Subject: Palletizing cell for our catalogue

Hello,

We sell case sealers, conveyors and packing benches from a catalogue to small food and mail-order firms. Most of them still stack pallets by hand. We want to offer them a palletizing cell with a collaborative arm: a short infeed conveyor, the arm, and a place for one pallet. We expect to sell 200 a year. It is a mid-priced product, so cost matters, but not above reliability.

Cartons arrive singly, 460 mm above the floor and up to 7 degrees askew. They are taped along the top seam, which runs in the direction of travel. They measure 320 x 378 x 200 mm, some 320 x 300 x 200, and weigh 10 kg as a rule and 16 kg at most. The pallet is 920 x 1,200 mm and 147 mm high. It takes six cartons a layer in six layers, closed up along the 1,200 mm side. Five cartons a minute is enough. A hand truck lifts the full pallet 115 mm and draws it out.

The arm must carry 20 kg, gripper included. Customers will later fit tools of their own and tilt them in any direction, so the arm should end in an ISO 9409-1-50-4-M6 flange.

The cell has to stand within 4 x 3 m and weigh under 500 kg without pallet and cartons, because of goods lifts. It gets 230 V from a 16 A socket, at a rating of 2.5 kW, and air at 6 bar in 8 mm tube. Packing rooms are dusty and get wiped down, so the arm should reach IP54.

People work beside the cell with no fence around it. We want an emergency stop at the controls, at the infeed and at the pallet, none lower than 600 mm, with the stop circuit to PL d.

Our own fitters do the repairs. They must be able to change a failed joint drive at the customer's without replacing the arm.

Regards,
Product management, packing equipment

The designer's answer:

**The far top corner**

The hardest place is the last carton of the sixth layer. Its top lies at 147 + 6 x 200 = 1,347 mm, and its middle is 1,145 mm across and 878 mm along from the arm's base axis. If I reach that, the other 35 places follow.

A gantry would reach everything, but it would need posts round a pallet that a truck must draw out. A four-axis palletizing arm would stack cartons well, but it can't tilt a customer's tool. So it is a six-axis arm. I could buy one complete, but the client's own fitters want to change single drives, so I build the arm from exchangeable joints.

I take 760 mm from shoulder to elbow and 680 mm from elbow to wrist, 1,440 mm in all. With the suction cups centred under the last axis, the far corner asks for 1,502 mm, which fails. I therefore set the middle of the cups 128 mm off that axis and lay cartons down turned by 90 degrees. The corner then asks for 1,402 mm, and every carton is still held in its middle.

The arm's mounting face is 812 mm above the floor. A lifting column would add a seventh drive and its guides, and six layers don't need it. But the fixed height is tight: the wrist can rise about 70 mm more at the far corner, and the approach from above uses 50. A column 25 mm shorter would lose that approach.

**Holding 16 kg at arm's length**

At the far corner the carton alone loads the shoulder with 16 x 9.81 x 1.44 = 226 N m. With gripper and links I estimate 495 N m, still to be measured. The large drive has a 6.5 N m motor and a 120:1 strain wave gear. At 75 % efficiency that gives 585 N m rated, and the gear bears 802 N m at peak.

The base uses the same drive. Swinging 20 kg at 1.44 m up to 110 deg/s in 0.4 s takes 41 kg m2 x 4.8 rad/s2 = 200 N m for the load, with the links on top. The elbow gets a medium drive, rated 281 N m against an estimated 254. The three wrist axes each get a small one, rated 64 N m. With the gripper plumb, the load's worst lever about the wrist pitch axis is 112 + 128 = 240 mm, or 47 N m, and I estimate 60 with the wrist's own weight.

All six joints are one cartridge design in three sizes: motor, hollow gear with crossed-roller bearing, brake, encoders and board. A cartridge slides into its housing from the output side. In the large size eight M6 on a 158 mm circle hold it. The peak pulls 802 / 0.079 = 10.2 kN along that face. Eight screws at about 9 kN each, with friction of 0.15, hold 10.8 kN. That is too close for abrupt braking, so two diamond dowels back them up. The shoulder's brake holds 10 x 120 = 1,200 N m.

The upper arm is a 127 x 4.76 mm aluminium tube, at about 15 MPa under the shoulder's peak away from its screw holes and about 60 at their edges, of the 97 that 6061-T6 bears in fatigue. The forearm is 88.9 x 3.96 mm. Tubes are sawn, bonded over spigots and screwed.

The eight housings are sand-cast A356. They are hollow, curved and needed 200 times a year each. Milling them from solid would cut most of the metal away, and die-casting tools would not pay. Their seats are milled; only the foot's are turned. The six caps are moulded in PC-ABS from four moulds, since three joints share one size. Drive cases, shields and shafts are turned.

**A grip that keeps off the tape**

Clamping jaws need room beside a carton. Mine stand 2 mm apart along the pallet, so I lift from above by vacuum. Six 50 mm cups at 0.6 bar below atmosphere hold 6 x 1,963 mm2 x 0.06 N/mm2 = 707 N, 4.5 times the heaviest carton. They stand in two rows 65 mm either side of the seam, which leaves 40 mm from each lip to the seam's middle.

The cups have open stems on one shared channel. If one leaks, the vacuum collapses and the switch refuses the lift. That gives a simple proof that all six hold. The price is that a carton lying with its seam crosswise is refused as well. A leak in mid-swing would drop the carton beside people, so the cups must be split alternately between two ejectors, each with a check valve and a switch. If one side fails, the cup left alone in its row carries half the carton, 79 N of the 118 N it can hold. The swing tips more onto it, since the carton's middle hangs 0.1 m below the cups and their rows are 0.13 m apart. At 45 deg/s with ramps of 1 s, 1.1 m/s2 along the swing and 0.9 inward make 1.4, and that cup bears 79 + 16 x 1.4 x 0.1 / 0.13 = 96 N. The controller must let the loaded arm go no faster, to be tested in full swing on three cups. But the switch passes a lift at 0.5 bar, where a cup holds 98 N, and a stop within the relay's 0.5 s loads it with 109, so the threshold must rise and the stop's ramp be worked out. The split itself is missed so far: one ring joins all six cups. A chamber with two channels that keep clear of each other has to be worked out, with room for the second ejector, the check valves and the second switch.

**Bringing the carton to rest**

A 600 mm belt runs at 460 mm on a 24 V motor roller. Its 3 N m at a 25 mm radius pull 120 N, against about 47 N of friction under 16 kg. A pusher could square each carton against a fence, but that is one more moving part beside people. Instead two laser sensors read the carton's place and skew, and the arm corrects its pick. The bed fills the gaps beside the belt to 4 mm, and a plate on each side shuts off the in-running nips.

**What stands on the floor**

The base drive hangs inside the column, so its 182 mm body sets the tube: 203.2 mm square with a 6.35 mm wall. At the hand hole the shoulder's peak gives only about 4 MPa, where S235 yields at 235.

Could the cell stand by its own weight? 802 N m over half the plinth's 480 mm asks for 3.3 kN. The whole cell weighs about 4 kN, but some 0.9 of that is conveyor, guard and pallet guides, which leaves 3.1. Ballast up to the lift limit adds 0.9 kN, but abrupt braking with 1,200 N m asks for 5, so six M12 floor anchors hold the plinth. Frames are sawn steel tube and panels are laser-cut sheet, some of it folded, all of which needs no tooling at this volume. A clear polycarbonate guard turns the pallet's corner on the arm's side, outside the pallet's outline.

**Lines through the joints**

Power at 48 V and a data bus run from board to board through the hollow joints. The lines are held on both sides of each joint and twist only inside a smooth liner. Air goes the same way as far as the elbow. The wrist's bore is 11.8 mm, and a 6.4 mm bundle beside a 6 mm air tube doesn't fit. So an outer hose carries air from the elbow to the wrist. With that hose and the gripper fitted, the controller limits wrist pitch to -40 to 90 degrees and wrist roll to ±20.

**Assembly and repair**

Cartridges are built and run in on the bench, then screwed into their housings. The arm goes together from the foot outward, and each link's lines are plugged in under a cap before it closes. To change a drive in the arm, the fitter opens the joint's caps and covers, unplugs the lines, pulls back the air tube where one runs through, unscrews the neighbouring link and draws the cartridge out. The base drive takes longest: the foot comes off the column too, since its lines are plugged in from below.

**Check against the brief**

- Pallet pattern: met for cartons that arrive with their 378 mm side across the belt, with 38 mm of reach left at the far top corner. Arriving the other way round, with the seam along the 378 mm side, and turned by 90 degrees, neighbours would overlap by 20 mm. The two rows leave about 200 mm of the pallet empty on the arm's side. For cartons that arrive the other way round the controller therefore needs a second set of places, 380 mm apart across the pallet and 322 mm along it, which fit. The 320 x 300 cartons would leave gaps of 60 or 80 mm in the first set, so they need sets of their own, 322 or 302 mm apart along the pallet, by the side that lies along it. Only the first set is in the model. Whether sensors and arm keep within the 2 mm gaps has to be worked out.
- 20 kg: not shown yet over the pattern. With the heaviest carton the gripper makes about 19, but elbow and wrist pitch are estimated within a tenth of their ratings, so the links' masses have to be worked out from the model, then tested. I estimate that the closed shoulder joint can hold 484 N m for long, so a 16 kg carton may be set down at the far corner but not wait there. Stretched out level, shoulder and elbow would need about 620 and 290 N m, above their ratings and below their peaks. The arm may pass through that pose but not stay there on its motors; in both places the brakes must close, which hold 1,200 and 550 N m.
- Five cartons a minute: to be tested. The longest swing is 160 degrees, about 1.9 s with ramps of 0.4 s, or 4.6 s with a carton at 45 deg/s and ramps of 1 s. There and back, that leaves 5.5 of the 12 s for picking and setting down.
- Infeed: height met, 460 mm; picking cartons that lie 7 degrees askew is to be tested.
- Truck: met; the pallet lifts 115 mm and comes out on the side away from the arm.
- Floor space: met, 3.54 x 2.69 m of 4 x 3.
- Mass: about 410 kg by estimate, to be weighed.
- Supply: rated 2.5 kW. The drives may draw 3 kW for a second, with 0.24 on the 24 V side, which a 16 A socket bears (3.68 kW). The 8 mm air tube fits.
- Flange: met, four M6 on 50 mm, spigot 63. Tilting: missed with the outer hose on. The bare arm can do it, but a customer's tool needs the hose taken off or rerouted, by a way still to be worked out. Heavy tools must also be short: with 20 kg held out level, the wrist pitch drive allows 64 / 196 = 0.33 m from its axis, and less with the wrist's own weight. The flange takes 0.19 of that, so the buyer must say whether the rest will do.
- IP54: lip seals at the joints and O-rings under caps and covers; to be tested. Damp could rise into the cabinet through the deck, by a 66 mm hole for the cables and four of 36 mm over the anchors. A split rubber bush closes the first round its five lines, and push-in plugs close the others once the plinth is anchored. The doors' sealing is missed: they leave gaps of 4 mm. With 230 V behind them in a room that is wiped down, they need stops with seals all round. The hinge sides have to be worked out, since a door's fold swings nearly 3 mm deeper there than it lies when shut.
- Stops: met in place, at 630 and 775 mm by the infeed, 930 on the cabinet and about 1,020 at the pallet. The infeed has two because the lower one stands across the belt from the start button, about 1 m away. The other is on the photo eye's post, half a metre from that button. PL d is to be validated.
- Working without a fence: missed. The empty gripper swings at 1.92 rad/s x 1.44 m = 2.8 m/s and a carton at 0.79 x 1.44 = 1.1 m/s, both too fast to strike anyone. Safety laser scanners must slow the arm while someone is near, which may cost the five a minute. It has to be worked out where they stand, so that cabinet, conveyor and pallet hide nobody, how far out they look, and how slow the arm must then be. For the last, contact forces are to be measured.
- Changing a drive on site: possible, to be tried with a fitter.
- Reliability: not shown; the life of gears, bearings and twisting lines has to be worked out for five cartons a minute, and tested.
- Cost: not costed; parts and hours must be priced.

One more weak spot: the joints have no hard stops, and their limits rest on encoders and software. The controller must watch each joint's position and speed to PL d, on two encoders read through separate channels, and stop the arm if a limit is passed or the two disagree. That is missed: each joint has its two encoders, but one board reads both. A second channel on each board and its way to the controller have to be worked out.

The split vacuum, the hose's way for tilted tools, the door seals, the scanners and the joints' second channel aren't in the model below, and each of them holds up its release.

design.py (build123d, millimetres) builds the pieces and their assembly, and ends with product, the parts list, where each made piece names the folder of its shop programs. Its other words: bodies: what moves as one, the first standing still; joins: how the copies of a body hold; joints: a tree, each at 0 in the pose drawn; after: joints that move first; holds_by: the pair that keeps a setting, or hand, or load; stops: copies that meet at the end of a range; couples: gears, screws, belts and cables; cables: drawn only; order: each copy with the way it comes from, and how far; show: about six seconds of the product at work; stands: false if it is held, hung or bolted down; mounted: what a wall, door or bench holds; carries: the load of its use; yearly: how many are made in a year; spec: the ratings, loads, sizes and flows of such a product; drives: what moves each axis; tools: tool points with their payload; unit: two parts of one bought reducer or screw. Part 1 of 6:

FILE: design.py
"""Collaborative palletizing cell: a six-axis 20 kg arm on a pedestal, a vacuum gripper, an infeed conveyor and a pallet place."""

from collections import namedtuple
from contextlib import contextmanager
from dataclasses import dataclass
from functools import cache
from math import acos, atan2, cos, degrees, hypot, radians, sin, sqrt, tan

from build123d import *


# ---------------------------------------------------------------- sizes: the arm's skeleton
MOUNT_Z = 812  # mounting face above the floor
SHOULDER_RISE = 132  # mounting face to J2
UPPER_ARM, FOREARM = 760, 680  # J2 to J3, J3 to J4
UPPER_LEAN, FORE_LEAN = 21.5, 34
SHOULDER_X = -18  # face of the J2 and J3 housings, from the J1 axis
UPPER_OFFSET, FORE_OFFSET, NECK_OFFSET = 70, -48, 45  # the tubes' axes, from the faces of J2 and J3, of J3, and of J4
WRIST_ACROSS, WRIST_DROP = 56, 86  # face of J4 to the J5 axis
J5_FACE, TOOL_REACH, J6_FACE = 20, 112, 60  # J4 axis to the face of J5 and to J6; J5 axis down to the face of J6
J1_FACE = 767  # the J1 drive hangs in the column

# ---------------------------------------------------------------- sizes: fits and standard parts
SLIDE, BOND = 0.06, 0.35  # on diameter: clearance of a pilot or of a seat with retaining compound; epoxy gap in a drawn tube
LOCATE, PRESS = 0.01, 0.02  # on diameter: play of the seats that centre a strain wave gear (H6 on h5); interference under its wave generator and on a diamond dowel's shank
LEAD_IN, EDGE_BREAK = 0.5, 0.3  # the second: of the cut edges that a hand meets
DIAMOND, SHANK_SINK = (0.75, 0.4), 0.5  # a diamond dowel: half diagonals of its head's rhombus, in diameters; how far its round shank ends below the face
PITCH = {2.5: 0.45, 3: 0.5, 4: 0.7, 5: 0.8, 6: 1, 8: 1.25, 10: 1.5, 12: 1.75, 16: 2}
CLEARANCE = {2.5: 2.9, 3: 3.4, 4: 4.5, 5: 5.5, 6: 6.6, 8: 9, 10: 11, 12: 13.5}
CAP_HEAD = {2.5: (4.5, 2), 3: (5.5, 2.5), 4: (7, 3), 5: (8.5, 4), 6: (10, 5), 8: (13, 6), 10: (16, 8), 12: (18, 10)}  # ISO 4762: head, key
BUTTON_HEAD = {3: (5.7, 1.65, 2), 4: (7.6, 2.2, 2.5), 5: (9.5, 2.75, 3), 6: (10.5, 3.3, 4), 8: (14, 4.4, 5)}  # ISO 7380: head, height, key
FLUSH_KEY = {3: 2, 4: 2.5, 5: 3, 6: 4}  # ISO 10642, head 2.24 d
RIVET_NUT = {3: (5, 7), 4: (6, 8.5), 6: (9, 13), 8: (11, 15.5)}  # thin-head rivet nuts: hole, length as set
LOCK_NUT = {4: (7, 3.2, 5), 6: (10, 5.2, 7)}  # ISO 10511: across flats, hexagon, height
SEAL_GAP, SEAL_GRIP, SEAL_SQUEEZE, SEAL_W, SEAL_LIP = 3, 1, 0.5, 4, 0.8  # the face seal in each joint's gap
O_CORD, O_GROOVE_W, O_GROOVE_DEPTH = 2, 2.381, 1.6
BOARD_T, PLATE_T = 1.6, 1.21


# ---------------------------------------------------------------- sizes: the three drive cartridges
@dataclass(frozen=True)
class Deck:
    """The outline of a drive board, and the cable plate above it."""

    name: str
    board: float
    hole: float
    posts: float  # circle of the three standoffs
    rise: float  # board to cable plate
    reader: float  # absolute encoder, and the circle of its screws
    reader_pcd: float
    bus: tuple  # angles of the CAN plugs, in and out
    lead: float  # angle at which the motor's leads come up, and their diameter
    core: float
    notch: float  # lets them past the board, where their plug is on top
    plug: float  # that plug lies on +y: its distance and pitch
    pitch: float
    power: float  # the 48 V plugs lie on +x, in and out side by side: distance from the x axis, pitch of their pins
    power_pitch: float

    grip = property(lambda s: s.hole - 3)  # the hole in the cable plate


@dataclass(frozen=True)
class Drive:
    """A drive cartridge along z. Its flange lies on the housing's face at z = 0; the output looks toward -z."""

    name: str
    size: int  # strain wave gear
    ratio: int
    ring: float  # crossed-roller bearing: outside, width, circle and size of its eight screws
    ring_w: float
    ring_pcd: float
    ring_m: float
    ring_dowel_l: float  # two diamond dowels of the screws' size clock it in the housing
    hub: float  # its inner ring: outside, floor, pilot, circle and size of the eight output screws and two dowels, length of these dowels
    hub_floor: float
    hub_pilot: float
    hub_pcd: float
    hub_m: float
    dowel_l: float
    cup: float  # flexspline
    spline: float  # circular spline: outside, face width
    spline_w: float
    case: float  # drive case: pilot, flange, where its web begins, web
    flange: float
    web_z: float
    web: float
    stator: float  # frameless motor: outside, bore, length
    stator_bore: float
    stator_l: float
    stator_gap: float  # between the web and the front winding head
    nest: float  # depth of the recess in the shield's spigot that takes the rear winding head
    bearing: tuple  # name, bore, outside, width
    nose: float  # seats of the wave generator, brake hub and encoder ring
    shaft_bore: float
    tube: float  # cable tube, as drawn; the bearing that carries its rear end in the rotor shaft; outside and width of the shaft seal at its front end
    tube_bearing: tuple
    tube_seal: tuple
    bundle: float  # of the lines that pass through it
    shield: float
    shield_m: float
    brake: float
    brake_l: float
    post_l: float
    deck: Deck
    watts: int
    torque: tuple  # N m: motor, brake, joint rated (motor x ratio x 0.75, or the gear's mean limit if that is less), joint peak (the gear's)
    amps: int  # in a phase, at peak torque
    speed: int
    grams: tuple  # outer ring, inner ring, circular spline, flexspline, wave generator, stator, rotor, brake

    out_z = property(lambda s: -(s.flange + s.ring_w + 1))
    stator_z = property(lambda s: s.web_z + s.web + s.stator_gap)
    case_end = property(lambda s: s.stator_z + s.stator_l + 4 - s.nest)
    brake_z = property(lambda s: s.case_end + s.shield)
    board_z = property(lambda s: s.brake_z + s.post_l)
    plate_z = property(lambda s: s.board_z + BOARD_T + s.deck.rise)
    ring_grip = property(lambda s: 2 * s.ring_m)  # how deep the dowels are pressed into the outer ring, and into the inner one
    hub_grip = property(lambda s: s.hub_floor - 1)
    mouth = property(lambda s: 2 * s.ring_m + 3)  # the housing's flange that the eight screws go into
    front_z = property(lambda s: s.web_z + 2)  # the rotor's two bearings
    rear_z = property(lambda s: s.stop_z - SHIM_T - s.bearing[3])
    stop_z = property(lambda s: s.brake_z - (1.5 if s.nest else 2))  # the shield's shoulder behind the rear one
    journal = property(lambda s: s.bearing[1])
    flat = property(lambda s: s.nose / 2 - FLAT_DEPTH)  # drives the wave generator, the brake hub and the encoder ring
    collar = property(lambda s: s.journal + 3.5)  # seat of the magnet ring
    shield_pcd = property(lambda s: (s.stator + s.case - 1) / 2)
    brake_pcd = property(lambda s: s.brake - 8)
    nest_r = property(lambda s: s.stator / 2 - NEST_RIM)
    winding_r = property(lambda s: s.nest_r - NEST_PLAY if s.nest else s.stator / 2 - 1.5)  # of the rear winding head
    brake_pilot = property(lambda s: s.bearing[2] + 3)  # the shield's spigot in the brake
    head_pilot = property(lambda s: s.nose + 2 * ENCODER_WALL + 3)  # the read head's spigot in the brake
    gear_z = property(lambda s: s.web_z - 1 - s.spline_w)
    encoder_z = property(lambda s: s.brake_z + s.brake_l)
    shaft_end = property(lambda s: s.encoder_z + ENCODER_T)
    tube_seat = property(lambda s: s.tube_bearing[1])  # both ends of the tube are turned to it
    tube_flat = property(lambda s: s.tube_seat / 2 - TUBE_FLAT_DEPTH)  # clocks the absolute encoder's ring
    tube_bore = property(lambda s: s.tube - 2 * TUBE_WALL)
    tube_end = property(lambda s: s.plate_z - READER_T - 1)
    lead_r = property(lambda s: (s.brake + s.stator) / 4)  # where the motor's leads pass the shield
    lead_hole = property(lambda s: 8 if s.deck.notch else 6)


LARGE_DECK = Deck("Large", board=116, hole=34, posts=104, rise=15, reader=52, reader_pcd=44, bus=(-44, -30), lead=121, core=3.5, notch=10, plug=47.5, pitch=5.7, power=8.8, power_pitch=7.2)
SMALL_DECK = Deck("Small", board=80, hole=21, posts=67, rise=15, reader=36, reader_pcd=29, bus=(-62, -40), lead=90, core=1.6, notch=0, plug=33.5, pitch=3.96, power=6, power_pitch=5)
LARGE = Drive("Large", 40, 120, 170, 30, 158, 6, 30, 128, 14, 56, 84, 10, 24, 102, 135, 17, 144, 7, 28, 11, 130, 80, 40, 3, 0, ("6808", 40, 52, 7), 38, 29, 25.4, ("6705", 25, 32, 4), (32, 4), 12,
              10, 3, 90, 22, 35, LARGE_DECK, 1500, (6.5, 10, 585, 802), 39, 110, (1900, 1500, 900, 330, 520, 1750, 480, 800))
MEDIUM = Drive("Medium", 32, 100, 142, 25, 130, 5, 24, 104, 11, 44, 66, 8, 20, 82, 110, 14, 118, 6, 23, 9, 105, 70, 40, 1, 3, ("6807", 35, 47, 7), 33, 24, 20.637, ("6704", 20, 27, 4), (26, 4), 9,
               9, 3, 80, 16, 25, LARGE_DECK, 1200, (3.8, 5.5, 281, 433), 34, 178, (1150, 800, 480, 170, 270, 1040, 430, 450))
SMALL = Drive("Small", 20, 100, 96, 17, 89, 3, 16, 64, 8, 28, 46, 4, 12, 51, 70, 8, 81, 4, 20, 9, 70, 45, 25, 1, 3, ("6805", 25, 37, 7), 24, 18.5, 15.875, ("6702", 15, 21, 4), (21, 3), 6.4,
              9, 2.5, 54, 13, 22, SMALL_DECK, 400, (1.27, 1.3, 64, 107), 8, 178, (370, 240, 140, 45, 70, 325, 125, 150))
TUBE_WALL, ENCODER_T, READER_T, PILOT_L, FLAT_DEPTH, TUBE_FLAT_DEPTH = 1.65, 6, 5, 3, 0.7, 0.3
SHIM_T, DISC_FLOAT, RING_T, RING_WALL, ENCODER_WALL, TUBE_PLAY = 0.5, 0.5, 5, 8, 6, 0.03
BRAKE_PILOT_L, ENCODER_LIP = 1.5, 1
NEST_RIM, NEST_PLAY = 3, 0.5  # what the shield's recess leaves of its spigot, and the room round the winding head in it
LEAD_BUSH_WALL, LEAD_BUSH_LIP, LEAD_BUSH_HEAD = 0.7, 0.5, 1  # the bush round the small motor's leads
GRIP_LIP, GRIP_SQUEEZE, PLATE_GRIP_L, TUBE_GRIP_L, LINER_T, LINER_PRESS = 1.5, 0.3, 4, 8, 0.4, 0.08  # the split bushes that clamp the harness, and the liner between them
POST_ANGLE, HEAD_ANGLE, BRAKE_ANGLE, ENCODER_ANGLE, BOLT_ANGLE, DOWEL_ANGLE = 30, 90, 215, 185, 22.5, 90
WRIST_FUSE, TOOL_LEAD_AT = 15, Vector(24.5, 0)  # amperes, on J3's board; the tool lead's plug on the small board
DRIVES = (LARGE, MEDIUM, SMALL)

# ---------------------------------------------------------------- sizes: the arm's skin
Cap = namedtuple("Cap", "r height skirt face ledge")  # radius at the rim, height, height of the skirt, radius of the flat face, width of the ledge round it
LARGE_CAP, MEDIUM_CAP, SMALL_CAP, REAR_CAP = Cap(87, 33, 22, 74, 0), Cap(76, 36, 29, 60, 10), Cap(54, 22, 15, 46, 0), Cap(44, 16, 13, 37, 0)
CAP_STEP, CAP_LEAD, CAP_NOTCH = 3, (0.4, 0.8), (8, 0.8)  # in the rim: the step for the greased O-ring, its lead-in, two notches for a pry blade
CAP_WALL, CAP_SPIGOT, CAP_SCREW_Z, CAP_SCREW_ANGLE, SPIGOT_WALL = 3, 10, 6.5, 60, 6  # a cap's wall, its spigot's length, its three screws

Tube = namedtuple("Tube", "d wall spigot screws m drive")  # drive: whose size of cable grip it takes
UPPER_TUBE, FORE_TUBE = Tube(127, 4.76, 40, 8, 5, LARGE), Tube(88.9, 3.96, 32, 6, 4, SMALL)

# A neck's rows: distance from the joint's axis, middle along the axis, half width across, half width along the axis.
Housing = namedtuple("Housing", "drive r wall rim cap tube neck")
J2_HOUSING = Housing(LARGE, 91, 6, 169, LARGE_CAP, UPPER_TUBE, tuple((s, UPPER_OFFSET, a, b) for s, a, b in ((25, 80, 65), (60, 74, 65), (95, 66, 64), (125, 63.5, 63.5))))
J3_HOUSING = Housing(MEDIUM, 77, 5, 115, MEDIUM_CAP, UPPER_TUBE, ((15, 56, 70, 51), (50, 56, 68, 51), (85, 60, 65, 54), (130, UPPER_OFFSET, 63.5, 63.5)))
J4_HOUSING = Housing(SMALL, 54, 4, 118, SMALL_CAP, FORE_TUBE, tuple((s, NECK_OFFSET, a, b) for s, a, b in ((15, 47, 41), (45, 42, 39), (75, 36, 36), (106, 35, 35))))
VENT_S, VENT_R, VENT_ANGLE = 113, 64.8, 45  # the vent plug on J2's neck: distance from J2, its seat's distance from the neck's axis, turn from the cap toward the back
FORE_COLLAR, BLEND = 8, 12  # the step at the wrist end of the forearm; the radius where a neck grows out of its barrel

# Bells are the halves that cover a drive's output: radius against depth behind the joint's face.
Bell = namedtuple("Bell", "drive wall web opening curve")
SHOULDER_BELL = Bell(LARGE, 6, 12, 104, ((91, -3), (91, -52), (88, -72), (80, -85), (68, -91)))
ELBOW_BELL = Bell(MEDIUM, 5, 10, 82, ((77, -3), (77, -44), (73, -70), (63, -92), (53, -103)))
WRIST_BELL = Bell(SMALL, 4.5, 8, 70, ((54, -3), (53.8, -31), (49.5, -62), (44, -92)))
ELBOW_NECK = [(s, FORE_OFFSET, a, b) for s, a, b in ((15, 56, 42), (45, 52, 43), (75, 46, 44), (100, 44.45, 44.45))]
COVER_T = 1.9  # flat covers behind shoulder and elbow

FOOT_D, FOOT_T, FOOT_PCD, FOOT_BOSS, FOOT_END = 260, 12, 236, 196, 185
TURNTABLE_D, TURNTABLE_Z, TURNTABLE_H, TURNTABLE_SEAT = 214, 826, 23, 194
TURNTABLE_DEPTH, DISH_D, DISH_FLOOR = 9, 140, 12  # the J1 output flange
TURNTABLE_PCD, TURNTABLE_STEP, TURNTABLE_COUNT, TURNTABLE_FALL = 168, 18, 12, 2.2  # flush screws under J2's barrel, and a dowel a step beyond each end of the row
SADDLE = [(841, 104), (872, 103), (925, 90)]  # height and radius about J1: it rises from the turntable's rim and flows into the bell
SADDLE_X, SADDLE_FACE, SADDLE_CORNER, SADDLE_WALL = -22, (50, 150), 14, 7  # the side toward J2's barrel: its crown, the half axes of its oval; the corners' radius
SADDLE_FLOOR, SADDLE_SCREW, SADDLE_LEAN, SADDLE_BOSS, HARNESS_SLOT = 846, Vector(-75, 38, 849), 18, 18, (58, 26)  # inside it
SADDLE_WAY, SADDLE_REACH = 15.5, 115  # the cored way of those screws and their driver, from the opening under the cover
J5_RIM, J6_RIM, SINK = 98, 102, 19
DRUM_X, DRUM_Y, DRUM_Z = 85, 55.5, 12  # the oval wrist drum: half axes, underside above the face of J6
COLLAR_D, COLLAR_SEAT, COLLAR_L, COLLAR_SCREWS = 76, 64, 15, 9.5  # the J5 output
ISO_PCD, ISO_SPIGOT, ISO_RECESS, ISO_DEPTH, TOOL_T = 50, 63, 31.5, 6, 24  # tool flange to ISO 9409-1-50-4-M6
TOOL_ROOM_D, TOOL_FLOOR, SOCKET_DROP, SOCKET_L, PLUG_L, UNION_L = 24, 5, 9, 12, 32, 18  # in it: the room for the tool lead, its floor, the tool socket and its plug, the rotary union
HOSE_D, HOSE_PORT_R, HOSE_PORT_ANGLE, HOSE_PORT_Z = 18, 67, -48, -58
CLIP_REACH, CLIP_W, CLIP_T, CLIPS = 86, 30, 22, [(302, 0), (522, 10)]  # hose clips: distance from J3, turn about the forearm
CLIP_PAD_W, CLIP_PAD_T = 42, 3.5

# ---------------------------------------------------------------- the axes as posed
J2_Z = MOUNT_Z + SHOULDER_RISE
ELBOW_Y, ELBOW_Z = -UPPER_ARM * sin(radians(UPPER_LEAN)), J2_Z + UPPER_ARM * cos(radians(UPPER_LEAN))
WRIST_X = SHOULDER_X + FORE_OFFSET - NECK_OFFSET
WRIST_Y, WRIST_Z = ELBOW_Y - FOREARM * sin(radians(FORE_LEAN)), ELBOW_Z - FOREARM * cos(radians(FORE_LEAN))
TOOL_X, TOOL_Y, J5_Z = WRIST_X - WRIST_ACROSS, WRIST_Y - TOOL_REACH, WRIST_Z - WRIST_DROP
X, Y, Z = Vector(1, 0, 0), Vector(0, 1, 0), Vector(0, 0, 1)
UP_ARM = Vector(0, -sin(radians(UPPER_LEAN)), cos(radians(UPPER_LEAN)))
DOWN_ARM = Vector(0, -sin(radians(FORE_LEAN)), -cos(radians(FORE_LEAN)))
# Each joint's frame: origin on the housing's face, z into the housing, x toward the link or the way the harness leaves.
J1 = Plane((0, 0, J1_FACE), x_dir=-X, z_dir=-Z)
J2 = Plane((SHOULDER_X, 0, J2_Z), x_dir=UP_ARM, z_dir=X)
J3 = Plane((SHOULDER_X, ELBOW_Y, ELBOW_Z), x_dir=-UP_ARM, z_dir=X)
J4 = Plane((WRIST_X, WRIST_Y, WRIST_Z), x_dir=-DOWN_ARM, z_dir=X)
J5 = Plane((TOOL_X, WRIST_Y - J5_FACE, J5_Z), x_dir=Z, z_dir=Y)
J6 = Plane((TOOL_X, TOOL_Y, J5_Z - J6_FACE), x_dir=Y, z_dir=Z)
ROLL = J5.location * Rot(0, 0, BOLT_ANGLE)  # the output flange of J5
KNUCKLE = Plane(J3.origin, x_dir=DOWN_ARM, z_dir=X)
WRIST = Plane(J4.origin, x_dir=-Z, z_dir=X)
J5_IN_WRIST, J5_IN_DRUM = WRIST.location.inverse() * J5.location, J6.location.inverse() * J5.location
SHOULDER_AXIS = Plane((SHOULDER_X, 0, SHOULDER_RISE), x_dir=-Z, z_dir=X).location  # in the shoulder, whose origin is on the mounting face

# ---------------------------------------------------------------- sizes: gripper
GRIP_L, GRIP_W, GRIP_H, SHROUD_T, TOP_T, TOP_HOLE = 280, 230, 136, 2, 1.9, 111
COVER_L, COVER_W = 216, 170
FLANGE_AT, CUPS_AT = Vector(-72, 34), Vector(43, -23)  # J6 and the middle of the cups, from the middle of the box: the offset carries the cups to the stack's far corner
CHAMBER_L, CHAMBER_W, CHAMBER_T, CARRIER_T, CARRIER_X0, CARRIER_Y1 = 172, 170, 12.7, 7.94, -112, 85
GASKET_T, GASKET_W, GASKET_SEAT = 1, 30, 0.8
CUP_X, CUP_Y, CUP_D, CUP_H, CHANNEL_W, CHANNEL_DEPTH = 65, 62, 50, 100, 22, 6  # the cups stand 17 proud of the shroud, and draw in by 12
GRIP_POSTS, GRIP_POST_L, GRIP_PILOT = [Vector(-95, -76), Vector(86, -63), Vector(95, 76), Vector(5, 76)], 35, 2
UNION_HOLE = 24  # where the air line enters the gripper
TOOL_Z = J5_Z - J6_FACE + SMALL.out_z - TOOL_T  # face of the tool flange
GRIP_TOP = GRIP_POST_L + TOP_T  # above the carrier plate
CUP_FACE = -CARRIER_T - CHAMBER_T - CUP_H

# ---------------------------------------------------------------- sizes: plinth, column, pedestal
PLINTH_X0, PLINTH_X1, PLINTH_W, PLINTH_R, TIER = -2190, 205, 480, 35, 62  # it runs on under the whole cabinet
SQUARE, BEAM_H, SHEET, DECK_T = 50.8, 127, 1.9, 3.04
DECK_Z = BEAM_H + DECK_T
BEAM_Y = PLINTH_W / 2 - SHEET - SQUARE / 2
BETWEEN_BEAMS = 2 * BEAM_Y - SQUARE
BEARERS_X, BOLT_Y, TIES_X, ANCHOR_Y, ANCHOR_HOLE_D = (120, -120, -660, -2030), 125, (-250, -1450, -1950), 76, 36
COLUMN, COLUMN_PLATE_T, COLUMN_BASE, HEAD_D = 203.2, 15.88, 300, 270
HEAD_T, HEAD_PLATE_T, FOOT_DOWEL_DEPTH = 25, 25.4, 10  # the head is ground after welding, flat within 0.05, and left bare; its threads and dowel holes are blind
HAND_HOLE, HAND_HOLE_Z = (190, 130), 475  # to reach the plugs under the foot
PEDESTAL_X0, PEDESTAL_X1, PEDESTAL_W, PEDESTAL_TOP, HOOD_H, TRIM_H, TRIM_T = -343, 173, 340, 806, 38, 38.1, 15.875
PEDESTAL_L, PEDESTAL_MID = PEDESTAL_X1 - PEDESTAL_X0, (PEDESTAL_X0 + PEDESTAL_X1) / 2
PEDESTAL_INSIDE, PEDESTAL_Y = PEDESTAL_L - 2 * DECK_T, PEDESTAL_W / 2 - SHEET
WALL_Z0, WALL_Z1 = DECK_Z + TRIM_H + 1, PEDESTAL_TOP - HOOD_H - 1
HATCH_W, HATCH_SHIFT, PANEL_W, PANEL_SHIFT, PANEL_SCREW_Y, THIN = 400, -20, 280, 27, 102, 1.52

# ---------------------------------------------------------------- sizes: rear cabinet
CABINET_X0, CABINET_X1, CABINET_H, MULLION_X, RAIL_H = -2170, -520, 900, -1325, 25.4
CABINET_L, CABINET_MID, CABINET_Y = CABINET_X1 - CABINET_X0, (CABINET_X0 + CABINET_X1) / 2, BOLT_Y + SQUARE / 2
DOOR_GAP, DOOR_DEPTH, LATCH_Z, LATCH_INSET = 4, 20, 620, 32
PAIR_LATCH_Z, PIVOT_X, PIVOT_Y, PIVOT_T, STOP_BAR, EARTH_Z = 400, 9, 7, 3, 25.4, 780
DOOR_H = CABINET_H - 2 * RAIL_H - 2 * DOOR_GAP
NARROW_DOOR = (MULLION_X - CABINET_X0 - 1.5 * SQUARE - 3 * DOOR_GAP) / 2
WIDE_DOOR = CABINET_X1 - MULLION_X - 1.5 * SQUARE - 2 * DOOR_GAP
CONTROLLER_X, DIN_X, DIN_Z, STOP_X, PENDANT_X, MAINS_X, AIR_X = -1000, -950, 760, -640, -1500, -1900, -1750
STIFFENER_X = -1240  # inside the back panel, clear of the way to the earth studs
PENDANT_L, PENDANT_LEAD = 290, 115  # its length, and where its cable leaves
CABLE_HOLE_X, CABLE_HOLE_D, FIELD_GLAND, COLUMN_GLAND = -740, 66, (-430, -150), Vector(COLUMN / 2, -40, 480)

# ---------------------------------------------------------------- sizes: conveyor
LEFT_X, RIGHT_X, FRONT_Y, BACK_Y, RAIL_TOP = -515, 225, -1310, -410, 452
LEFT_H, RIGHT_H, RAIL_WALL = 114.3, 63.5, 3.175
BELT_Z, BELT_T, BELT_W, ROLLER_D = 460, 2, 600, 50
SHELL_L, CROWN, ENTRY_L, AXLE_SHIM_T, DRAW_INSET = 605, 0.5, 663, 1, 28  # the rollers' shells, a shim at each end of an axle, the idler's draw screws
DRIVE_Y, IDLER_Y, ENTRY_Y, ENTRY_D, ENTRY_Z = -1236, -472, -1280, 25, 437.5  # the entry roller and the end stop stand 5 from the belt, too narrow for a finger
NIP_GAP, NIP_GUARD_Z, BED_Y0, BED_LEG, AXLE_NOTCH = 4, 396, -1262, 17, 15  # the nip guards: from the belt's edges, their lower edge; the bed's front end and its flanges
TAKE_UP, SPARE_TAKE_UP, SLEEVE_D, SLEEVE_SLOT, SCREW_SLOT = 12, 3, 14.287, 15.875, 9.525
ROLLER_Z, BELT_X, BETWEEN_RAILS = BELT_Z - BELT_T - ROLLER_D / 2, (LEFT_X + RIGHT_X) / 2, RIGHT_X - LEFT_X - SQUARE
FRONT_LEG_Y, BACK_LEG_Y, BOX_LEG_Y, POST_Y, POST_TOP, LEG_Z, FOOT_PLATE_T = -1110, -515, -1140, -850, 615, 55, 15.88
RAIL_OUT = RIGHT_X + SQUARE / 2
BOX_DEPTH, BOX_Y0, BOX_Y1, BOX_Z0, BUTTON_Z, BUTTONS_Y = 250, -1170, -910, 100, 308, (-1100, -1060)
BOX_Z1 = RAIL_TOP - RIGHT_H
GUIDE_L, GUIDE_SLOT, GUIDE_HOLE, SPACER_L, KNOBS_Y, FENCE_Y0, FENCE_Y1 = 385, 95, 330, 50, (-815, -535), -900, -440
GUIDE_ROUND, RAIL_INSERT = 6, 20  # the guides' top edges; the screw in a rail's end, below its top
FENCE_W, FENCE_T, FENCE_INSET, FLARE, FLARE_ANGLE = 64, 4.76, 12, 25, 14  # the fence's entry is flared
DUCT_Y0, DUCT_Y1, DUCT_W, DUCT_H, DUCT_Z, DUCT_GROOVE_Z = -1190, -915, 63.5, 44.45, 430, 440
FRONT_EYE_Y, FRONT_EYE_H, SIDE_SCREWS_Y, SIDE_SCREWS_Z = -730, 36, -547, (392, 440)
LUG_REACH, LUG_ANGLE = 52, 140  # the anchor lug behind each foot
BLOCK_Y, SIDE_PLATE_Z, SIDE_PLATE_H, STOP_Y, STOP_TOP = -535, 362, 106, -440, 540
WAITING_CARTON, WAITING_AT = (320, 300, 200), (-255, -835)

# ---------------------------------------------------------------- sizes: pallet place
PALLET_X, PALLET_Y, PALLET_L, PALLET_W, PALLET_H, PALLET_FOOT = 425, -105, 920, 1200, 147, (115, 70)
CARTON, STACK_X, STACK_Y, LAYERS = (378, 320, 200), (787, 1145), (118, 498, 878), 6  # the carton as it arrives; it is laid down turned by 90 degrees
GUIDE_ANGLE, ANGLE_T, GUIDE_Y0, SENSORS_Y = 50.8, 4.76, 190, (495, 1030)
# The guard stands outside the pallet's outline, so that a truck can lift the pallet and draw it out toward +x.
GUARD_T, GUARD_R, GUARD_X, GUARD_FRONT, GUARD_Y, GUARD_Z0, GUARD_Z1, GUARD_POST = 6, 50, 406, 838, -131, 152, 1168, 38.1
GUARD_POST_Y = -42  # 68 short of where the upper arm dips as it lays the first layer
GUARD_FOOT, GUARD_ANCHORS, GUARD_FOOT_SHIFT = (125, 140, 9.53), (45, 52), -20  # four anchors round a post; the guard's plate is set back from the pallet's feet
TRUCK_LIFT = 115

# ---------------------------------------------------------------- sizes: stop stations at the conveyor and at the pallet
STOP_BOX_W, STOP_BOX_H, STOP_POST_AT, STOP_POST_L = 70, 60, Vector(1040, 1300), 1060
ENTRY_STOP_Y, ENTRY_POST_Z, ENTRY_STOP_Z, STOP_PLATE_T = -555, 395, 542, 6.35  # the conveyor's button looks up, 630 above the floor (IEC 60204-1: 600 or more)
START_STOP_Z = 687  # a second one near the start button, 775 above the floor


# ================================================================ sketches and holes that many pieces share
def eased(points):
    """An outline with its chamfers drawn out: a third number at a corner is the chamfer there."""
    out = []
    for k, p in enumerate(points):
        if len(p) == 2:
            out.append(p)
            continue
        for q in (points[k - 1], points[(k + 1) % len(points)]):
            f = p[2] / hypot(q[0] - p[0], q[1] - p[1])
            out.append((p[0] + (q[0] - p[0]) * f, p[1] + (q[1] - p[1]) * f))
    return out


def half_section(points):
    """A closed (radius, z) outline, to revolve about z."""
    with BuildSketch(Plane.XZ) as s:
        with BuildLine():
            Polyline(*eased(points), close=True)
        make_face()
    return s.sketch


def sleeve(bore, d, z0, z1):
    return [(bore / 2, z0), (d / 2, z0), (d / 2, z1), (bore / 2, z1)]


def oval(plane, a, b):
    with BuildSketch(plane) as s:
        Ellipse(a, b)
    return s.sketch


def polar(r, angle, z=0.0):
    return Vector(r * cos(radians(angle)), r * sin(radians(angle)), z)


def angles(count, start=0.0):
    return [start + k * 360 / count for k in range(count)]


def circle(pcd, count, z=0.0, start=0.0):
    return [polar(pcd / 2, a, z) for a in angles(count, start)]


def corners(x, y, z=0.0):
    return [Vector(i * x, j * y, z) for i, j in ((1, 1), (-1, 1), (-1, -1), (1, -1))]


# A hole starts at a point on the face. depth: of the full diameter; tap, pitch, thread: its thread; sink: a 90 degree countersink; cbore: (diameter, depth); nut: its rivet nut.
Drilling = namedtuple("Drilling", "at along d depth tap pitch thread sink cbore ream nut", defaults=(0, 0, 0, 0, None, False, 0))
TAP_DRILL = {2.5: 2.05, 3: 2.5, 4: 3.3, 5: 4.2, 6: 5, 8: 6.8, 10: 8.5, 12: 10.2, 16: 14}


def tapped(places, along, m, thread, through=False, pitch=None):
    d, pitch = (m - pitch, pitch) if pitch else (TAP_DRILL[m], PITCH[m])
    thread += 2 * pitch * through
    return [Drilling(Vector(at), along, d, thread + (2 if through else 3) * pitch, m, pitch, thread) for at in places]


def plain(places, along, d, depth, **more):
    return [Drilling(Vector(at), along, d, depth, **more) for at in places]


def for_rivet_nuts(places, along, m, wall):
    """Sheet and tube walls are too thin to tap."""
    return plain(places, along, RIVET_NUT[m][0], wall + 1, nut=m)


def radial(r, z, count, start, kind, *sizes, **more):
    return [h for a in angles(count, start) for h in kind([polar(r, a, z)], polar(-1, a), *sizes, **more)]


def flush(places, along, m, wall):
    return plain(places, along, CLEARANCE[m], wall + 1, sink=2.24 * m)


def through_far_wall(holes, across, wall, d):
    """For screws that bear inside a tube: the clearance hole, drilled from outside, and a way for the head and the key in the opposite wall."""
    return [g for h in holes for g in plain([h.at + h.along * wall], -h.along, h.d, wall + 1) + plain([h.at - h.along * (across - wall)], h.along, d, wall + 1)]


def moved(holes, place):
    return [h._replace(at=(place * Pos(h.at)).position, along=(place * Pos(h.along)).position - place.position) for h in holes]


def turned(points):
    with BuildPart() as p:
        revolve(half_section(points), Axis.Z)
    return p.part


@cache
def cutter(d, depth, tap, thread, sink, cbore):
    r = d / 2
    mouth = [(tap / 2, -0.5), (tap / 2, thread), (r, thread)] if tap else [(r, -0.5)]
    if sink:
        mouth = [(sink / 2 + 0.5, -0.5), (r, sink / 2 - r)]
    if cbore:
        mouth = [(cbore[0] / 2, -0.5), (cbore[0] / 2, cbore[1]), (r, cbore[1])]
    return turned([(0, -0.5), *mouth, (r, depth), (0, depth + r / tan(radians(59)))])


def cutters(holes):
    return [cutter(h.d, h.depth, h.tap, h.thread, h.sink, h.cbore).moved(Plane(h.at, z_dir=h.along).location * Rot(0, 0, 37)) for h in holes]


def ring_piece(points, holes=()):
    with BuildPart() as p:
        revolve(half_section(points), Axis.Z)
        if holes:
            add(cutters(holes), mode=Mode.SUBTRACT)
    return p.part


# Sawn stock lies along z from 0, w along x and h along y. windows: (middle, way in, length along z, width, radius, depth); edge: the break of its sawn ends.
Bar = namedtuple("Bar", "kind w h wall length holes windows edge", defaults=((), (), 0))


def sawn(bar):
    with BuildPart() as p:
        with BuildSketch():
            if bar.kind in ("round", "tube"):
                Circle(bar.w / 2)
                if bar.wall:
                    Circle(bar.w / 2 - bar.wall, mode=Mode.SUBTRACT)
            elif bar.kind == "box":
                RectangleRounded(bar.w, bar.h, 1.5 * bar.wall)
                RectangleRounded(bar.w - 2 * bar.wall, bar.h - 2 * bar.wall, 0.5 * bar.wall, mode=Mode.SUBTRACT)
            elif bar.kind == "angle":
                Rectangle(bar.w, bar.wall, align=Align.MIN)
                Rectangle(bar.wall, bar.h, align=Align.MIN)
            else:
                Rectangle(bar.w, bar.h)
        extrude(amount=bar.length)
        if bar.edge:
            chamfer(p.faces().filter_by(Plane.XY).edges(), bar.edge)
        for at, way, length, width, r, depth in bar.windows:
            with BuildSketch(Plane(at - way, x_dir=Z, z_dir=way)):
                SlotOverall(length, width) if 2 * r == width else RectangleRounded(length, width, r)
            extrude(amount=depth + 1, mode=Mode.SUBTRACT)
        if bar.holes:
            add(cutters(bar.holes), mode=Mode.SUBTRACT)
    return p.part


# Folded sheet stands along z from 0. path: its outer face, turning left by right angles; r: inner radius; windows: (middle, way in, length along the path, height, radius); edge: the break of its outline's edges.
Fold = namedtuple("Fold", "path t r height holes windows edge", defaults=((), (), 0))


def cut_edges(part, t):
    """Where the two faces of a sheet of thickness t meet its cut rim."""
    is_rim = lambda face: 2 * face.area / sum(e.length for e in face.edges()) < t
    rims = [e for face in part.faces() if is_rim(face) for e in face.edges()]
    return [e for face in part.faces() if not is_rim(face) for e in face.edges() if any(e.is_same(other) for other in rims)]


def folded(f):
    outer = [Vector(p) for p in f.path]
    inward = [Z.cross((b - a).normalized()) for a, b in zip(outer, outer[1:])]
    inner = [p + sum(inward[max(k - 1, 0):k + 1], Vector()) * f.t for k, p in enumerate(outer)]
    with BuildPart() as p:
        with BuildSketch():
            with BuildLine():
                FilletPolyline(*outer, radius=f.r + f.t)
                FilletPolyline(*inner, radius=f.r)
                Line(outer[0], inner[0])
                Line(outer[-1], inner[-1])
            make_face()
        extrude(amount=f.height, dir=Z)
        if f.edge:
            chamfer(cut_edges(p.part, f.t), f.edge)
        for at, way, length, height, r in f.windows:
            with BuildSketch(Plane(at, x_dir=way.cross(Z), z_dir=way)):
                Circle(r) if 2 * r == length else RectangleRounded(length, height, r)
            extrude(amount=f.t + 1, both=True, mode=Mode.SUBTRACT)
        if f.holes:
            add(cutters(f.holes), mode=Mode.SUBTRACT)
    return p.part


def channel(width, leg):
    """A U whose back lies on the x axis and whose legs point to +y."""
    return [(-width / 2, leg), (-width / 2, 0), (width / 2, 0), (width / 2, leg)]


# A flat blank lies on z = 0 about its middle. windows: (x, y, length, width, radius); edge: the break of its cut edges.
Flat = namedtuple("Flat", "length width r t holes windows edge", defaults=((), (), 0))


def blank(f):
    with BuildPart() as p:
        with BuildSketch():
            for k, (x, y, length, width, r) in enumerate([(0, 0, f.length, f.width, f.r), *f.windows]):
                mode = Mode.SUBTRACT if k else Mode.ADD
                with Locations((x, y)):
                    Circle(r, mode=mode) if 2 * r == length else RectangleRounded(length, width, r, mode=mode)
        extrude(amount=f.t)
        if f.edge:
            chamfer(cut_edges(p.part, f.t), f.edge)
        if f.holes:
            add(cutters(f.holes), mode=Mode.SUBTRACT)
    return p.part


def round_window(x, y, d):
    return (x, y, d, d, d / 2)


# ================================================================ standard screws and nuts
@cache
def make_screw(kind, m, length):
    """Cap: ISO 4762. Button: ISO 7380. Sealing: a button head with a seal under it. Flush: ISO 10642. Set: ISO 4026."""
    shank = [(0, -length), (m / 2, -length, 0.1 * m)]
    with BuildPart() as p:
        if kind == "Cap":
            (d, key), top = CAP_HEAD[m], m
            revolve(half_section([*shank, (m / 2, 0), (d / 2, 0), (d / 2, top, 0.1 * m), (0, top)]), Axis.Z)
        elif kind == "Set":
            key, top = m / 2, 0
            revolve(half_section([*shank, (m / 2, 0), (0, 0)]), Axis.Z)
        elif kind in ("Button", "Sealing"):
            d, top, key = BUTTON_HEAD[m]
            revolve(half_section([*shank, (m / 2, 0), (d / 2, 0), (d / 2, 0.2 * top), (0.4 * d, 0.65 * top), (0.22 * d, top), (0, top)]), Axis.Z)
        else:
            key, top = FLUSH_KEY[m], 0
            revolve(half_section([*shank, (m / 2, -0.62 * m), (1.12 * m, 0), (0, 0)]), Axis.Z)
        with BuildSketch(Plane.XY.offset(top)):
            RegularPolygon(key / 2, 6, major_radius=False)
        extrude(amount=-(0.55 if kind == "Cap" else 0.35) * m, mode=Mode.SUBTRACT)
    return p.part


def make_hexagon(across, height, bore=0, bore_depth=0, stud=0, stud_l=0):
    """A nut, a standoff or a fitting: a hexagon on z = 0, a thread in its top, a stud below."""
    with BuildPart() as p:
        with BuildSketch():
            RegularPolygon(across / 2, 6, major_radius=False)
        extrude(amount=height)
        if stud:
            Cylinder(stud / 2, stud_l, align=(Align.CENTER, Align.CENTER, Align.MAX))
        if bore:
            with Locations((0, 0, height)):
                Cylinder(bore / 2, bore_depth, align=(Align.CENTER, Align.CENTER, Align.MAX), mode=Mode.SUBTRACT)
    return p.part


def make_dowel(d, length):
    return turned([(0, 0), (d / 2, 0, 0.1 * d), (d / 2, length, 0.1 * d), (0, length)])


def make_diamond_dowel(d, length, grip):
    """Its round shank is pressed in by grip. The head bears on two lands, at +x and -x, and lets its hole lie 0.1 off along y either way"""
    shank, tight, head = grip - SHANK_SINK, (d + PRESS) / 2, (d - SLIDE) / 2
    a, b = (f * d for f in DIAMOND)
    with BuildPart() as p:
        revolve(half_section([(0, 0), (tight, 0, 0.1 * d), (tight, shank), (head, shank), (head, length, 0.1 * d), (0, length)]), Axis.Z)
        with BuildSketch(Plane.XY.offset(shank)):
            Circle(d)
            Polygon((a, 0), (0, b), (-a, 0), (0, -b), align=None, mode=Mode.SUBTRACT)
        extrude(amount=length, mode=Mode.SUBTRACT)
    return p.part


def make_lock_nut(m):
    across, hexagon, height = LOCK_NUT[m]
    with BuildPart() as p:
        add(make_hexagon(across, hexagon, m, hexagon))
        revolve(half_section([(m / 2, hexagon), (0.47 * across, hexagon), (0.4 * across, height), (m / 2, height)]), Axis.Z)
    return p.part


def make_rivet_nut(m):
    """Its top is flush at z = 0; the thin head and the fold behind the wall are left off"""
    d, length = RIVET_NUT[m]
    thread = 1.2 * m - length
    return turned([(m / 2 + 0.2, 0), (d / 2, 0), (d / 2, -length, 0.3), (m / 2, -length), (m / 2, thread), (m / 2 + 0.2, thread + 0.2)])


def make_o_ring(bore):
    with BuildPart() as p:
        Torus((bore + O_CORD) / 2, O_CORD / 2)
    return p.part


def make_block(length, width, height, holes=(), r=3):
    """The outside of a bought unit, standing on z = 0."""
    with BuildPart() as p:
        with BuildSketch():
            RectangleRounded(length, width, r)
        extrude(amount=height)
        if holes:
            add(cutters(holes), mode=Mode.SUBTRACT)
    return p.part


# ================================================================ the drive cartridge, in three sizes
def case_profile(d):
    seat, stator, web_end = d.bearing[2] / 2, (d.stator + SLIDE) / 2, d.web_z + d.web
    pilot, body, gear = (d.case - SLIDE) / 2, (d.case - 1) / 2, (d.spline + LOCATE) / 2
    return [(gear, -d.flange, LEAD_IN), (d.ring / 2, -d.flange, LEAD_IN), (d.ring / 2, 0), (pilot, 0), (pilot, d.mouth), (body, d.mouth + 2), (body, d.case_end, 0.3),
            (stator, d.case_end, 0.3), (stator, d.stator_z), (stator - 3, d.stator_z), (stator - 3, web_end), (seat, web_end, LEAD_IN), (seat, d.front_z),
            (seat - 2, d.front_z), (seat - 2, d.web_z), (gear, d.web_z)]


def ring_dowels(d, z, way, depth):
    """The pilots centre output bearing, case and housing, and eight screws carry the gear's torque. Two diamond dowels clock them and back the screws up in a hard stop."""
    return plain(circle(d.ring_pcd, 2, z, DOWEL_ANGLE), way, d.ring_m, depth, ream=True)


def case_holes(d):
    return (plain(circle(d.ring_pcd, 8, -d.flange, BOLT_ANGLE), Z, CLEARANCE[d.ring_m], d.flange + 0.5) + ring_dowels(d, -d.flange, Z, d.flange + 0.5)
            + tapped(circle(d.shield_pcd, 4, d.case_end, 45), -Z, d.shield_m, 2 * d.shield_m + 2))


def make_case(d):
    return ring_piece(case_profile(d), case_holes(d))


def shield_profile(d):
    seat, spigot, z0, pilot, z1 = d.bearing[2] / 2, (d.stator + SLIDE - LOCATE) / 2, d.case_end - 3, (d.brake_pilot - TUBE_PLAY) / 2, d.brake_z + BRAKE_PILOT_L
    recess = [(d.nest_r, z0 + d.nest), (d.nest_r, z0, EDGE_BREAK)] if d.nest else []
    return [(seat, z0 + d.nest, LEAD_IN), *recess, (spigot, z0, LEAD_IN), (spigot, d.case_end), ((d.case - 1) / 2, d.case_end), ((d.case - 1) / 2, d.brake_z, 0.3),
            (pilot, d.brake_z), (pilot, z1, 0.3), (seat - 2, z1), (seat - 2, d.stop_z), (seat, d.stop_z)]


def shield_screws(d):
    return plain(circle(d.shield_pcd, 4, d.brake_z, 45), -Z, CLEARANCE[d.shield_m], d.shield + 0.5)

def shield_holes(d):
    return (shield_screws(d) + tapped(circle(d.brake_pcd, 3, d.brake_z, POST_ANGLE), -Z, 3, 8) + tapped(circle(d.deck.posts, 3, d.brake_z, POST_ANGLE), -Z, 3, 5.5)
            + plain([polar(d.lead_r, d.deck.lead, d.brake_z)], -Z, d.lead_hole, d.shield + 4))


def make_shield(d):
    return ring_piece(shield_profile(d), shield_holes(d))


def make_lead_bush(d):
    """Keeps the motor's thin leads off the edges of their hole in the shield, whose mouth is z = 0; its barb is left off"""
    r = d.lead_hole / 2
    bore, head = r - LEAD_BUSH_WALL, r + LEAD_BUSH_LIP
    return turned([(bore, -d.shield), (r, -d.shield, LEAD_IN), (r, 0), (head, 0), (head, LEAD_BUSH_HEAD), (bore, LEAD_BUSH_HEAD, LEAD_IN)])


def shaft_profile(d):
    """Outside: wave generator, bearing, shoulder for the magnets, bearing, brake hub and encoder ring; the bearing seats are k5. Inside: the cable tube's bearing and seal."""
    front, nose, journal, collar, bore = (d.nose + PRESS) / 2, (d.nose - SLIDE) / 2, (d.journal + 0.01) / 2, (d.collar - SLIDE) / 2, d.shaft_bore / 2
    end, width, lead = d.shaft_end, d.bearing[3], 0.1 if d is SMALL else 0.3
    seal, seal_z, seat, seat_z = d.tube_seal[0] / 2, d.gear_z + d.tube_seal[1], (d.tube_bearing[2] - 0.01) / 2, end - d.tube_bearing[3]
    return [(seal, d.gear_z, 0.3), (front, d.gear_z, 0.3), (front, d.web_z - 1), (journal, d.web_z - 1, lead), (journal, d.front_z + width), (collar, d.front_z + width),
            (collar, d.stator_z), (collar + 2, d.stator_z), (collar + 2, d.stator_z + 3), (collar, d.stator_z + 3), (collar, d.rear_z, 0.3), (journal, d.rear_z),
            (journal, d.brake_z + 1, lead), (nose, d.brake_z + 1), (nose, end, 0.3), (seat, end, 0.3), (seat, seat_z), (bore, seat_z), (bore, seal_z), (seal, seal_z)]


def shaft_flats(d):
    """Each runs from an end of the shaft to a shoulder."""
    return [(d.gear_z, d.web_z - 1), (d.shaft_end, d.brake_z + 1)]


def flat_block(d, z0, z1):
    """What a flat takes from the shaft, and what fills it in a hub."""
    with BuildPart() as p:
        with BuildSketch(Plane.XY.offset(z0)):
            with Locations((d.flat, 0)):
                Rectangle(FLAT_DEPTH + 0.2, 2.2 * sqrt(d.nose * FLAT_DEPTH), align=(Align.MIN, Align.CENTER))
        extrude(amount=z1 - z0)
    return p.part


def make_rotor_shaft(d):
    with BuildPart() as p:
        revolve(half_section(shaft_profile(d)), Axis.Z)
        add([flat_block(d, *span) for span in shaft_flats(d)], mode=Mode.SUBTRACT)
    return p.part


def hub_on_flat(d, points):
    with BuildPart() as p:
        revolve(half_section(points), Axis.Z)
        add(flat_block(d, points[0][1], points[-1][1]))
    return p.part


def cable_tube_profile(d):
    """The front seat takes the output ring and the shaft seal's lip, the rear one the bearing and the absolute encoder's ring."""
    r, seat, z0 = d.tube / 2, (d.tube_seat - TUBE_PLAY) / 2, d.out_z - PILOT_L
    front, rear = d.gear_z + d.tube_seal[1] + 1, d.shaft_end - d.tube_bearing[3] - 1
    return [(r - TUBE_WALL, z0, 0.3), (seat, z0, LEAD_IN), (seat, front), (r, front + 1), (r, rear - 1), (seat, rear), (seat, d.tube_end, 0.3), (r - TUBE_WALL, d.tube_end, 0.3)]


def make_cable_tube(d):
    with BuildPart() as p:
        revolve(half_section(cable_tube_profile(d)), Axis.Z)
        with Locations((0, d.tube_flat, d.tube_end)):
            Box(d.tube, 1, RING_T, align=(Align.CENTER, Align.MIN, Align.MAX), mode=Mode.SUBTRACT)
    return p.part


def make_shaft_seal(d):
    """Keeps the gear's grease out of the rotor's bore. On z = 0, open toward the gear, drawn as it is when free."""
    (outside, width), lip = d.tube_seal, d.tube_seat / 2 - 0.2
    r = outside / 2 + 0.1
    return turned([(r, 0), (r, width, 0.5), (lip + 0.7, width), (lip, 1), (lip + 0.6, 0.3), (lip + 1.3, 0.3), (lip + 1.5, width - 1), (r - 1, width - 1), (r - 1, 0)])


def ring_screws(d):
    return plain(circle(d.ring_pcd, 8, d.out_z + 1, BOLT_ANGLE), Z, CLEARANCE[d.ring_m], d.ring_w, cbore=(CAP_HEAD[d.ring_m][0] + 0.6, d.ring_m + 0.5))


def make_outer_ring(d):
    """Of the crossed-roller output bearing; the vee is the roller race."""
    r, mid, vee = d.hub / 2 + 0.05, -d.flange - d.ring_w / 2, d.ring_w / 6
    return ring_piece([(r, d.out_z + 1), (d.ring / 2, d.out_z + 1, 0.3), (d.ring / 2, -d.flange), (r, -d.flange), (r, mid + vee), (r + vee, mid), (r, mid - vee)],
                      ring_screws(d) + ring_dowels(d, -d.flange, -Z, d.ring_grip))


def hub_threads(d):
    return [h._replace(thread=d.hub_floor + 0.5, depth=d.hub_floor + 1) for h in tapped(circle(d.hub_pcd, 8, d.out_z, BOLT_ANGLE), Z, d.hub_m, d.hub_floor)]


def hub_dowels(d, depth, way=-Z):
    """The two dowel holes in the face that meets a drive's output."""
    return plain(circle(d.hub_pcd, 2, d.out_z, DOWEL_ANGLE), way, d.hub_m, depth, ream=True)


def make_inner_ring(d):
    r, mid, vee, bore, floor = d.hub / 2, -d.flange - d.ring_w / 2, d.ring_w / 6, d.tube_seat / 2, d.out_z + d.hub_floor
    return ring_piece([(bore, d.out_z - PILOT_L), (d.hub_pilot / 2, d.out_z - PILOT_L, LEAD_IN), (d.hub_pilot / 2, d.out_z), (r, d.out_z), (r, mid - vee), (r + vee, mid), (r, mid + vee),
                       (r, -d.flange - 1), (d.cup / 2 + 1.5, -d.flange - 1), (d.cup / 2 + 1.5, floor), (bore, floor)], hub_threads(d) + hub_dowels(d, d.hub_floor + 1, Z))


def make_flexspline(d):
    floor, boss, r = d.out_z + d.hub_floor, d.hub_pcd / 2 - d.hub_m, d.cup / 2
    return turned([(d.tube / 2 + 2, floor), (boss, floor), (boss, floor + 3), (r, floor + 3), (r, d.web_z - 1), (r - 1.2, d.web_z - 1), (r - 1.2, floor + 4.2), (d.tube / 2 + 2, floor + 4.2)])


def make_circular_spline(d):
    r = d.spline / 2
    return turned([(r - 4, -d.flange), (r, -d.flange), (r, d.web_z - 1, LEAD_IN), (d.cup / 2 + 0.1, d.web_z - 1), (d.cup / 2 + 0.1, d.gear_z), (r - 4, d.gear_z)])


def make_wave_generator(d):
    return hub_on_flat(d, sleeve(d.nose, d.cup - 2.6, d.gear_z, d.web_z - 1))


def make_stator(d):
    """The stack, with a potted winding head at each end."""
    r, bore, z0, z1 = d.stator / 2, d.stator_bore / 2, d.stator_z, d.stator_z + d.stator_l
    return turned([(bore + 2, z0), (r, z0, LEAD_IN), (r, z1 - 3), (d.winding_r, z1 - 3), (d.winding_r, z1), (bore + 2, z1), (bore, z1 - 3), (bore, z0 + 3)])


def make_magnet_ring(d):
    return turned(sleeve(d.collar, d.stator_bore - 1.4, d.stator_z + 3, d.stator_z + d.stator_l - 3))


def make_bearing_ring(bearing, outer):
    """A ring of a ball bearing, on z = 0; the ridge is the row of balls."""
    _, bore, outside, width = bearing
    section, side = (outside - bore) / 2, 0.3 * width
    r, far = bore / 2 + section / 3 + 0.05 * outer, (outside if outer else bore) / 2
    return turned([(far, 0, 0.3), (r, 0), (r, side), (r + section / 4, width / 2), (r, width - side), (r, width), (far, width, 0.3)])


def make_bearing_shim(d):
    """Behind the rear bearing, picked for 0.02 to 0.05 of end play: case and shield take the wave generator's thrust, either way."""
    return turned(sleeve(d.bearing[2] - 5, d.bearing[2] - 0.2, 0, SHIM_T))


def brake_screws(d):
    """They clamp steel on aluminium with 2 kN each, which holds 37 N m on the large brake's circle."""
    return plain(circle(d.brake_pcd, 3, d.encoder_z, POST_ANGLE), -Z, CLEARANCE[3], d.brake_l, cbore=(6, 3.2))


def head_threads(d):
    return tapped(circle(d.brake_pcd, 3, d.encoder_z, HEAD_ANGLE), -Z, 2.5, 6)


def head_screws(d):
    return plain([h.at + Z * ENCODER_T for h in head_threads(d)], -Z, CLEARANCE[2.5], ENCODER_T, cbore=(5, 2.7))


def make_brake(d):
    """Coil, springs, armature and end plate; the disc runs in the slot. A recess in each end takes a pilot: the shield's and the read head's."""
    bore, slot, z, depth = d.nose / 2 + 3.5, d.brake / 2 - 7.5, d.brake_z + d.brake_l - 6, BRAKE_PILOT_L + 0.3
    return ring_piece([(bore, d.brake_z + depth), (d.brake_pilot / 2, d.brake_z + depth), (d.brake_pilot / 2, d.brake_z, 0.3), (d.brake / 2, d.brake_z), (d.brake / 2, d.encoder_z),
                       (d.head_pilot / 2, d.encoder_z, 0.3), (d.head_pilot / 2, d.encoder_z - depth), (bore, d.encoder_z - depth), (bore, z + 2.4), (slot, z + 2.4), (slot, z), (bore, z)],
                      brake_screws(d) + head_threads(d))


def make_brake_disc(d):
    """It floats on the shaft's flat, between the shoulder and the encoder's ring, and finds the middle of its slot."""
    r, rim, z, z0, z1 = d.nose / 2, d.brake / 2 - 8, d.brake_z + d.brake_l - 5.8, d.brake_z + 1 + DISC_FLOAT, d.encoder_z + 0.5 - DISC_FLOAT
    return hub_on_flat(d, [(r, z0), (r + 2.5, z0), (r + 2.5, z), (rim, z), (rim, z + 2), (r + 2.5, z + 2), (r + 2.5, z1), (r, z1)])


def make_encoder_head(d):
    """Its aluminium frame has a pilot and screws of its own, and carries none of the brake's load."""
    bore, pilot, z0 = d.nose / 2 + ENCODER_WALL + 0.3, (d.head_pilot - TUBE_PLAY) / 2, d.encoder_z - BRAKE_PILOT_L
    return ring_piece([(bore, z0), (pilot, z0, 0.3), (pilot, d.encoder_z), (d.brake / 2, d.encoder_z), (d.brake / 2, d.shaft_end), (bore, d.shaft_end)], head_screws(d))


def make_encoder_ring(d):
    """Bonded over the shaft's flat, so that nothing squeezes the thin bearing under it. Its lip stops on the shaft's end and shuts that bearing's outer ring in."""
    r, lip, z0, z1 = d.nose / 2, d.tube_bearing[2] / 2 - 0.6, d.encoder_z + 0.5, d.shaft_end + ENCODER_LIP
    return hub_on_flat(d, [(r, z0), (r + ENCODER_WALL, z0), (r + ENCODER_WALL, z1, 0.3), (lip, z1), (lip, d.shaft_end), (r, d.shaft_end)])


def ring_thread(d):
    return tapped([(0, d.tube_seat / 2 + RING_WALL, d.tube_end - RING_T / 2)], -Y, 2.5, RING_WALL, through=True)


def make_absolute_ring(d):
    """It comes off when the board is changed. Its set screw finds the tube's flat again within a degree, and the motor encoder's index then gives the joint's zero back."""
    return ring_piece(sleeve(d.tube_seat, d.tube_seat + 2 * RING_WALL, d.tube_end - RING_T, d.tube_end), ring_thread(d))


def reader_threads(deck):
    return tapped(circle(deck.reader_pcd, 2, 0, 90), -Z, 3, READER_T, through=True)
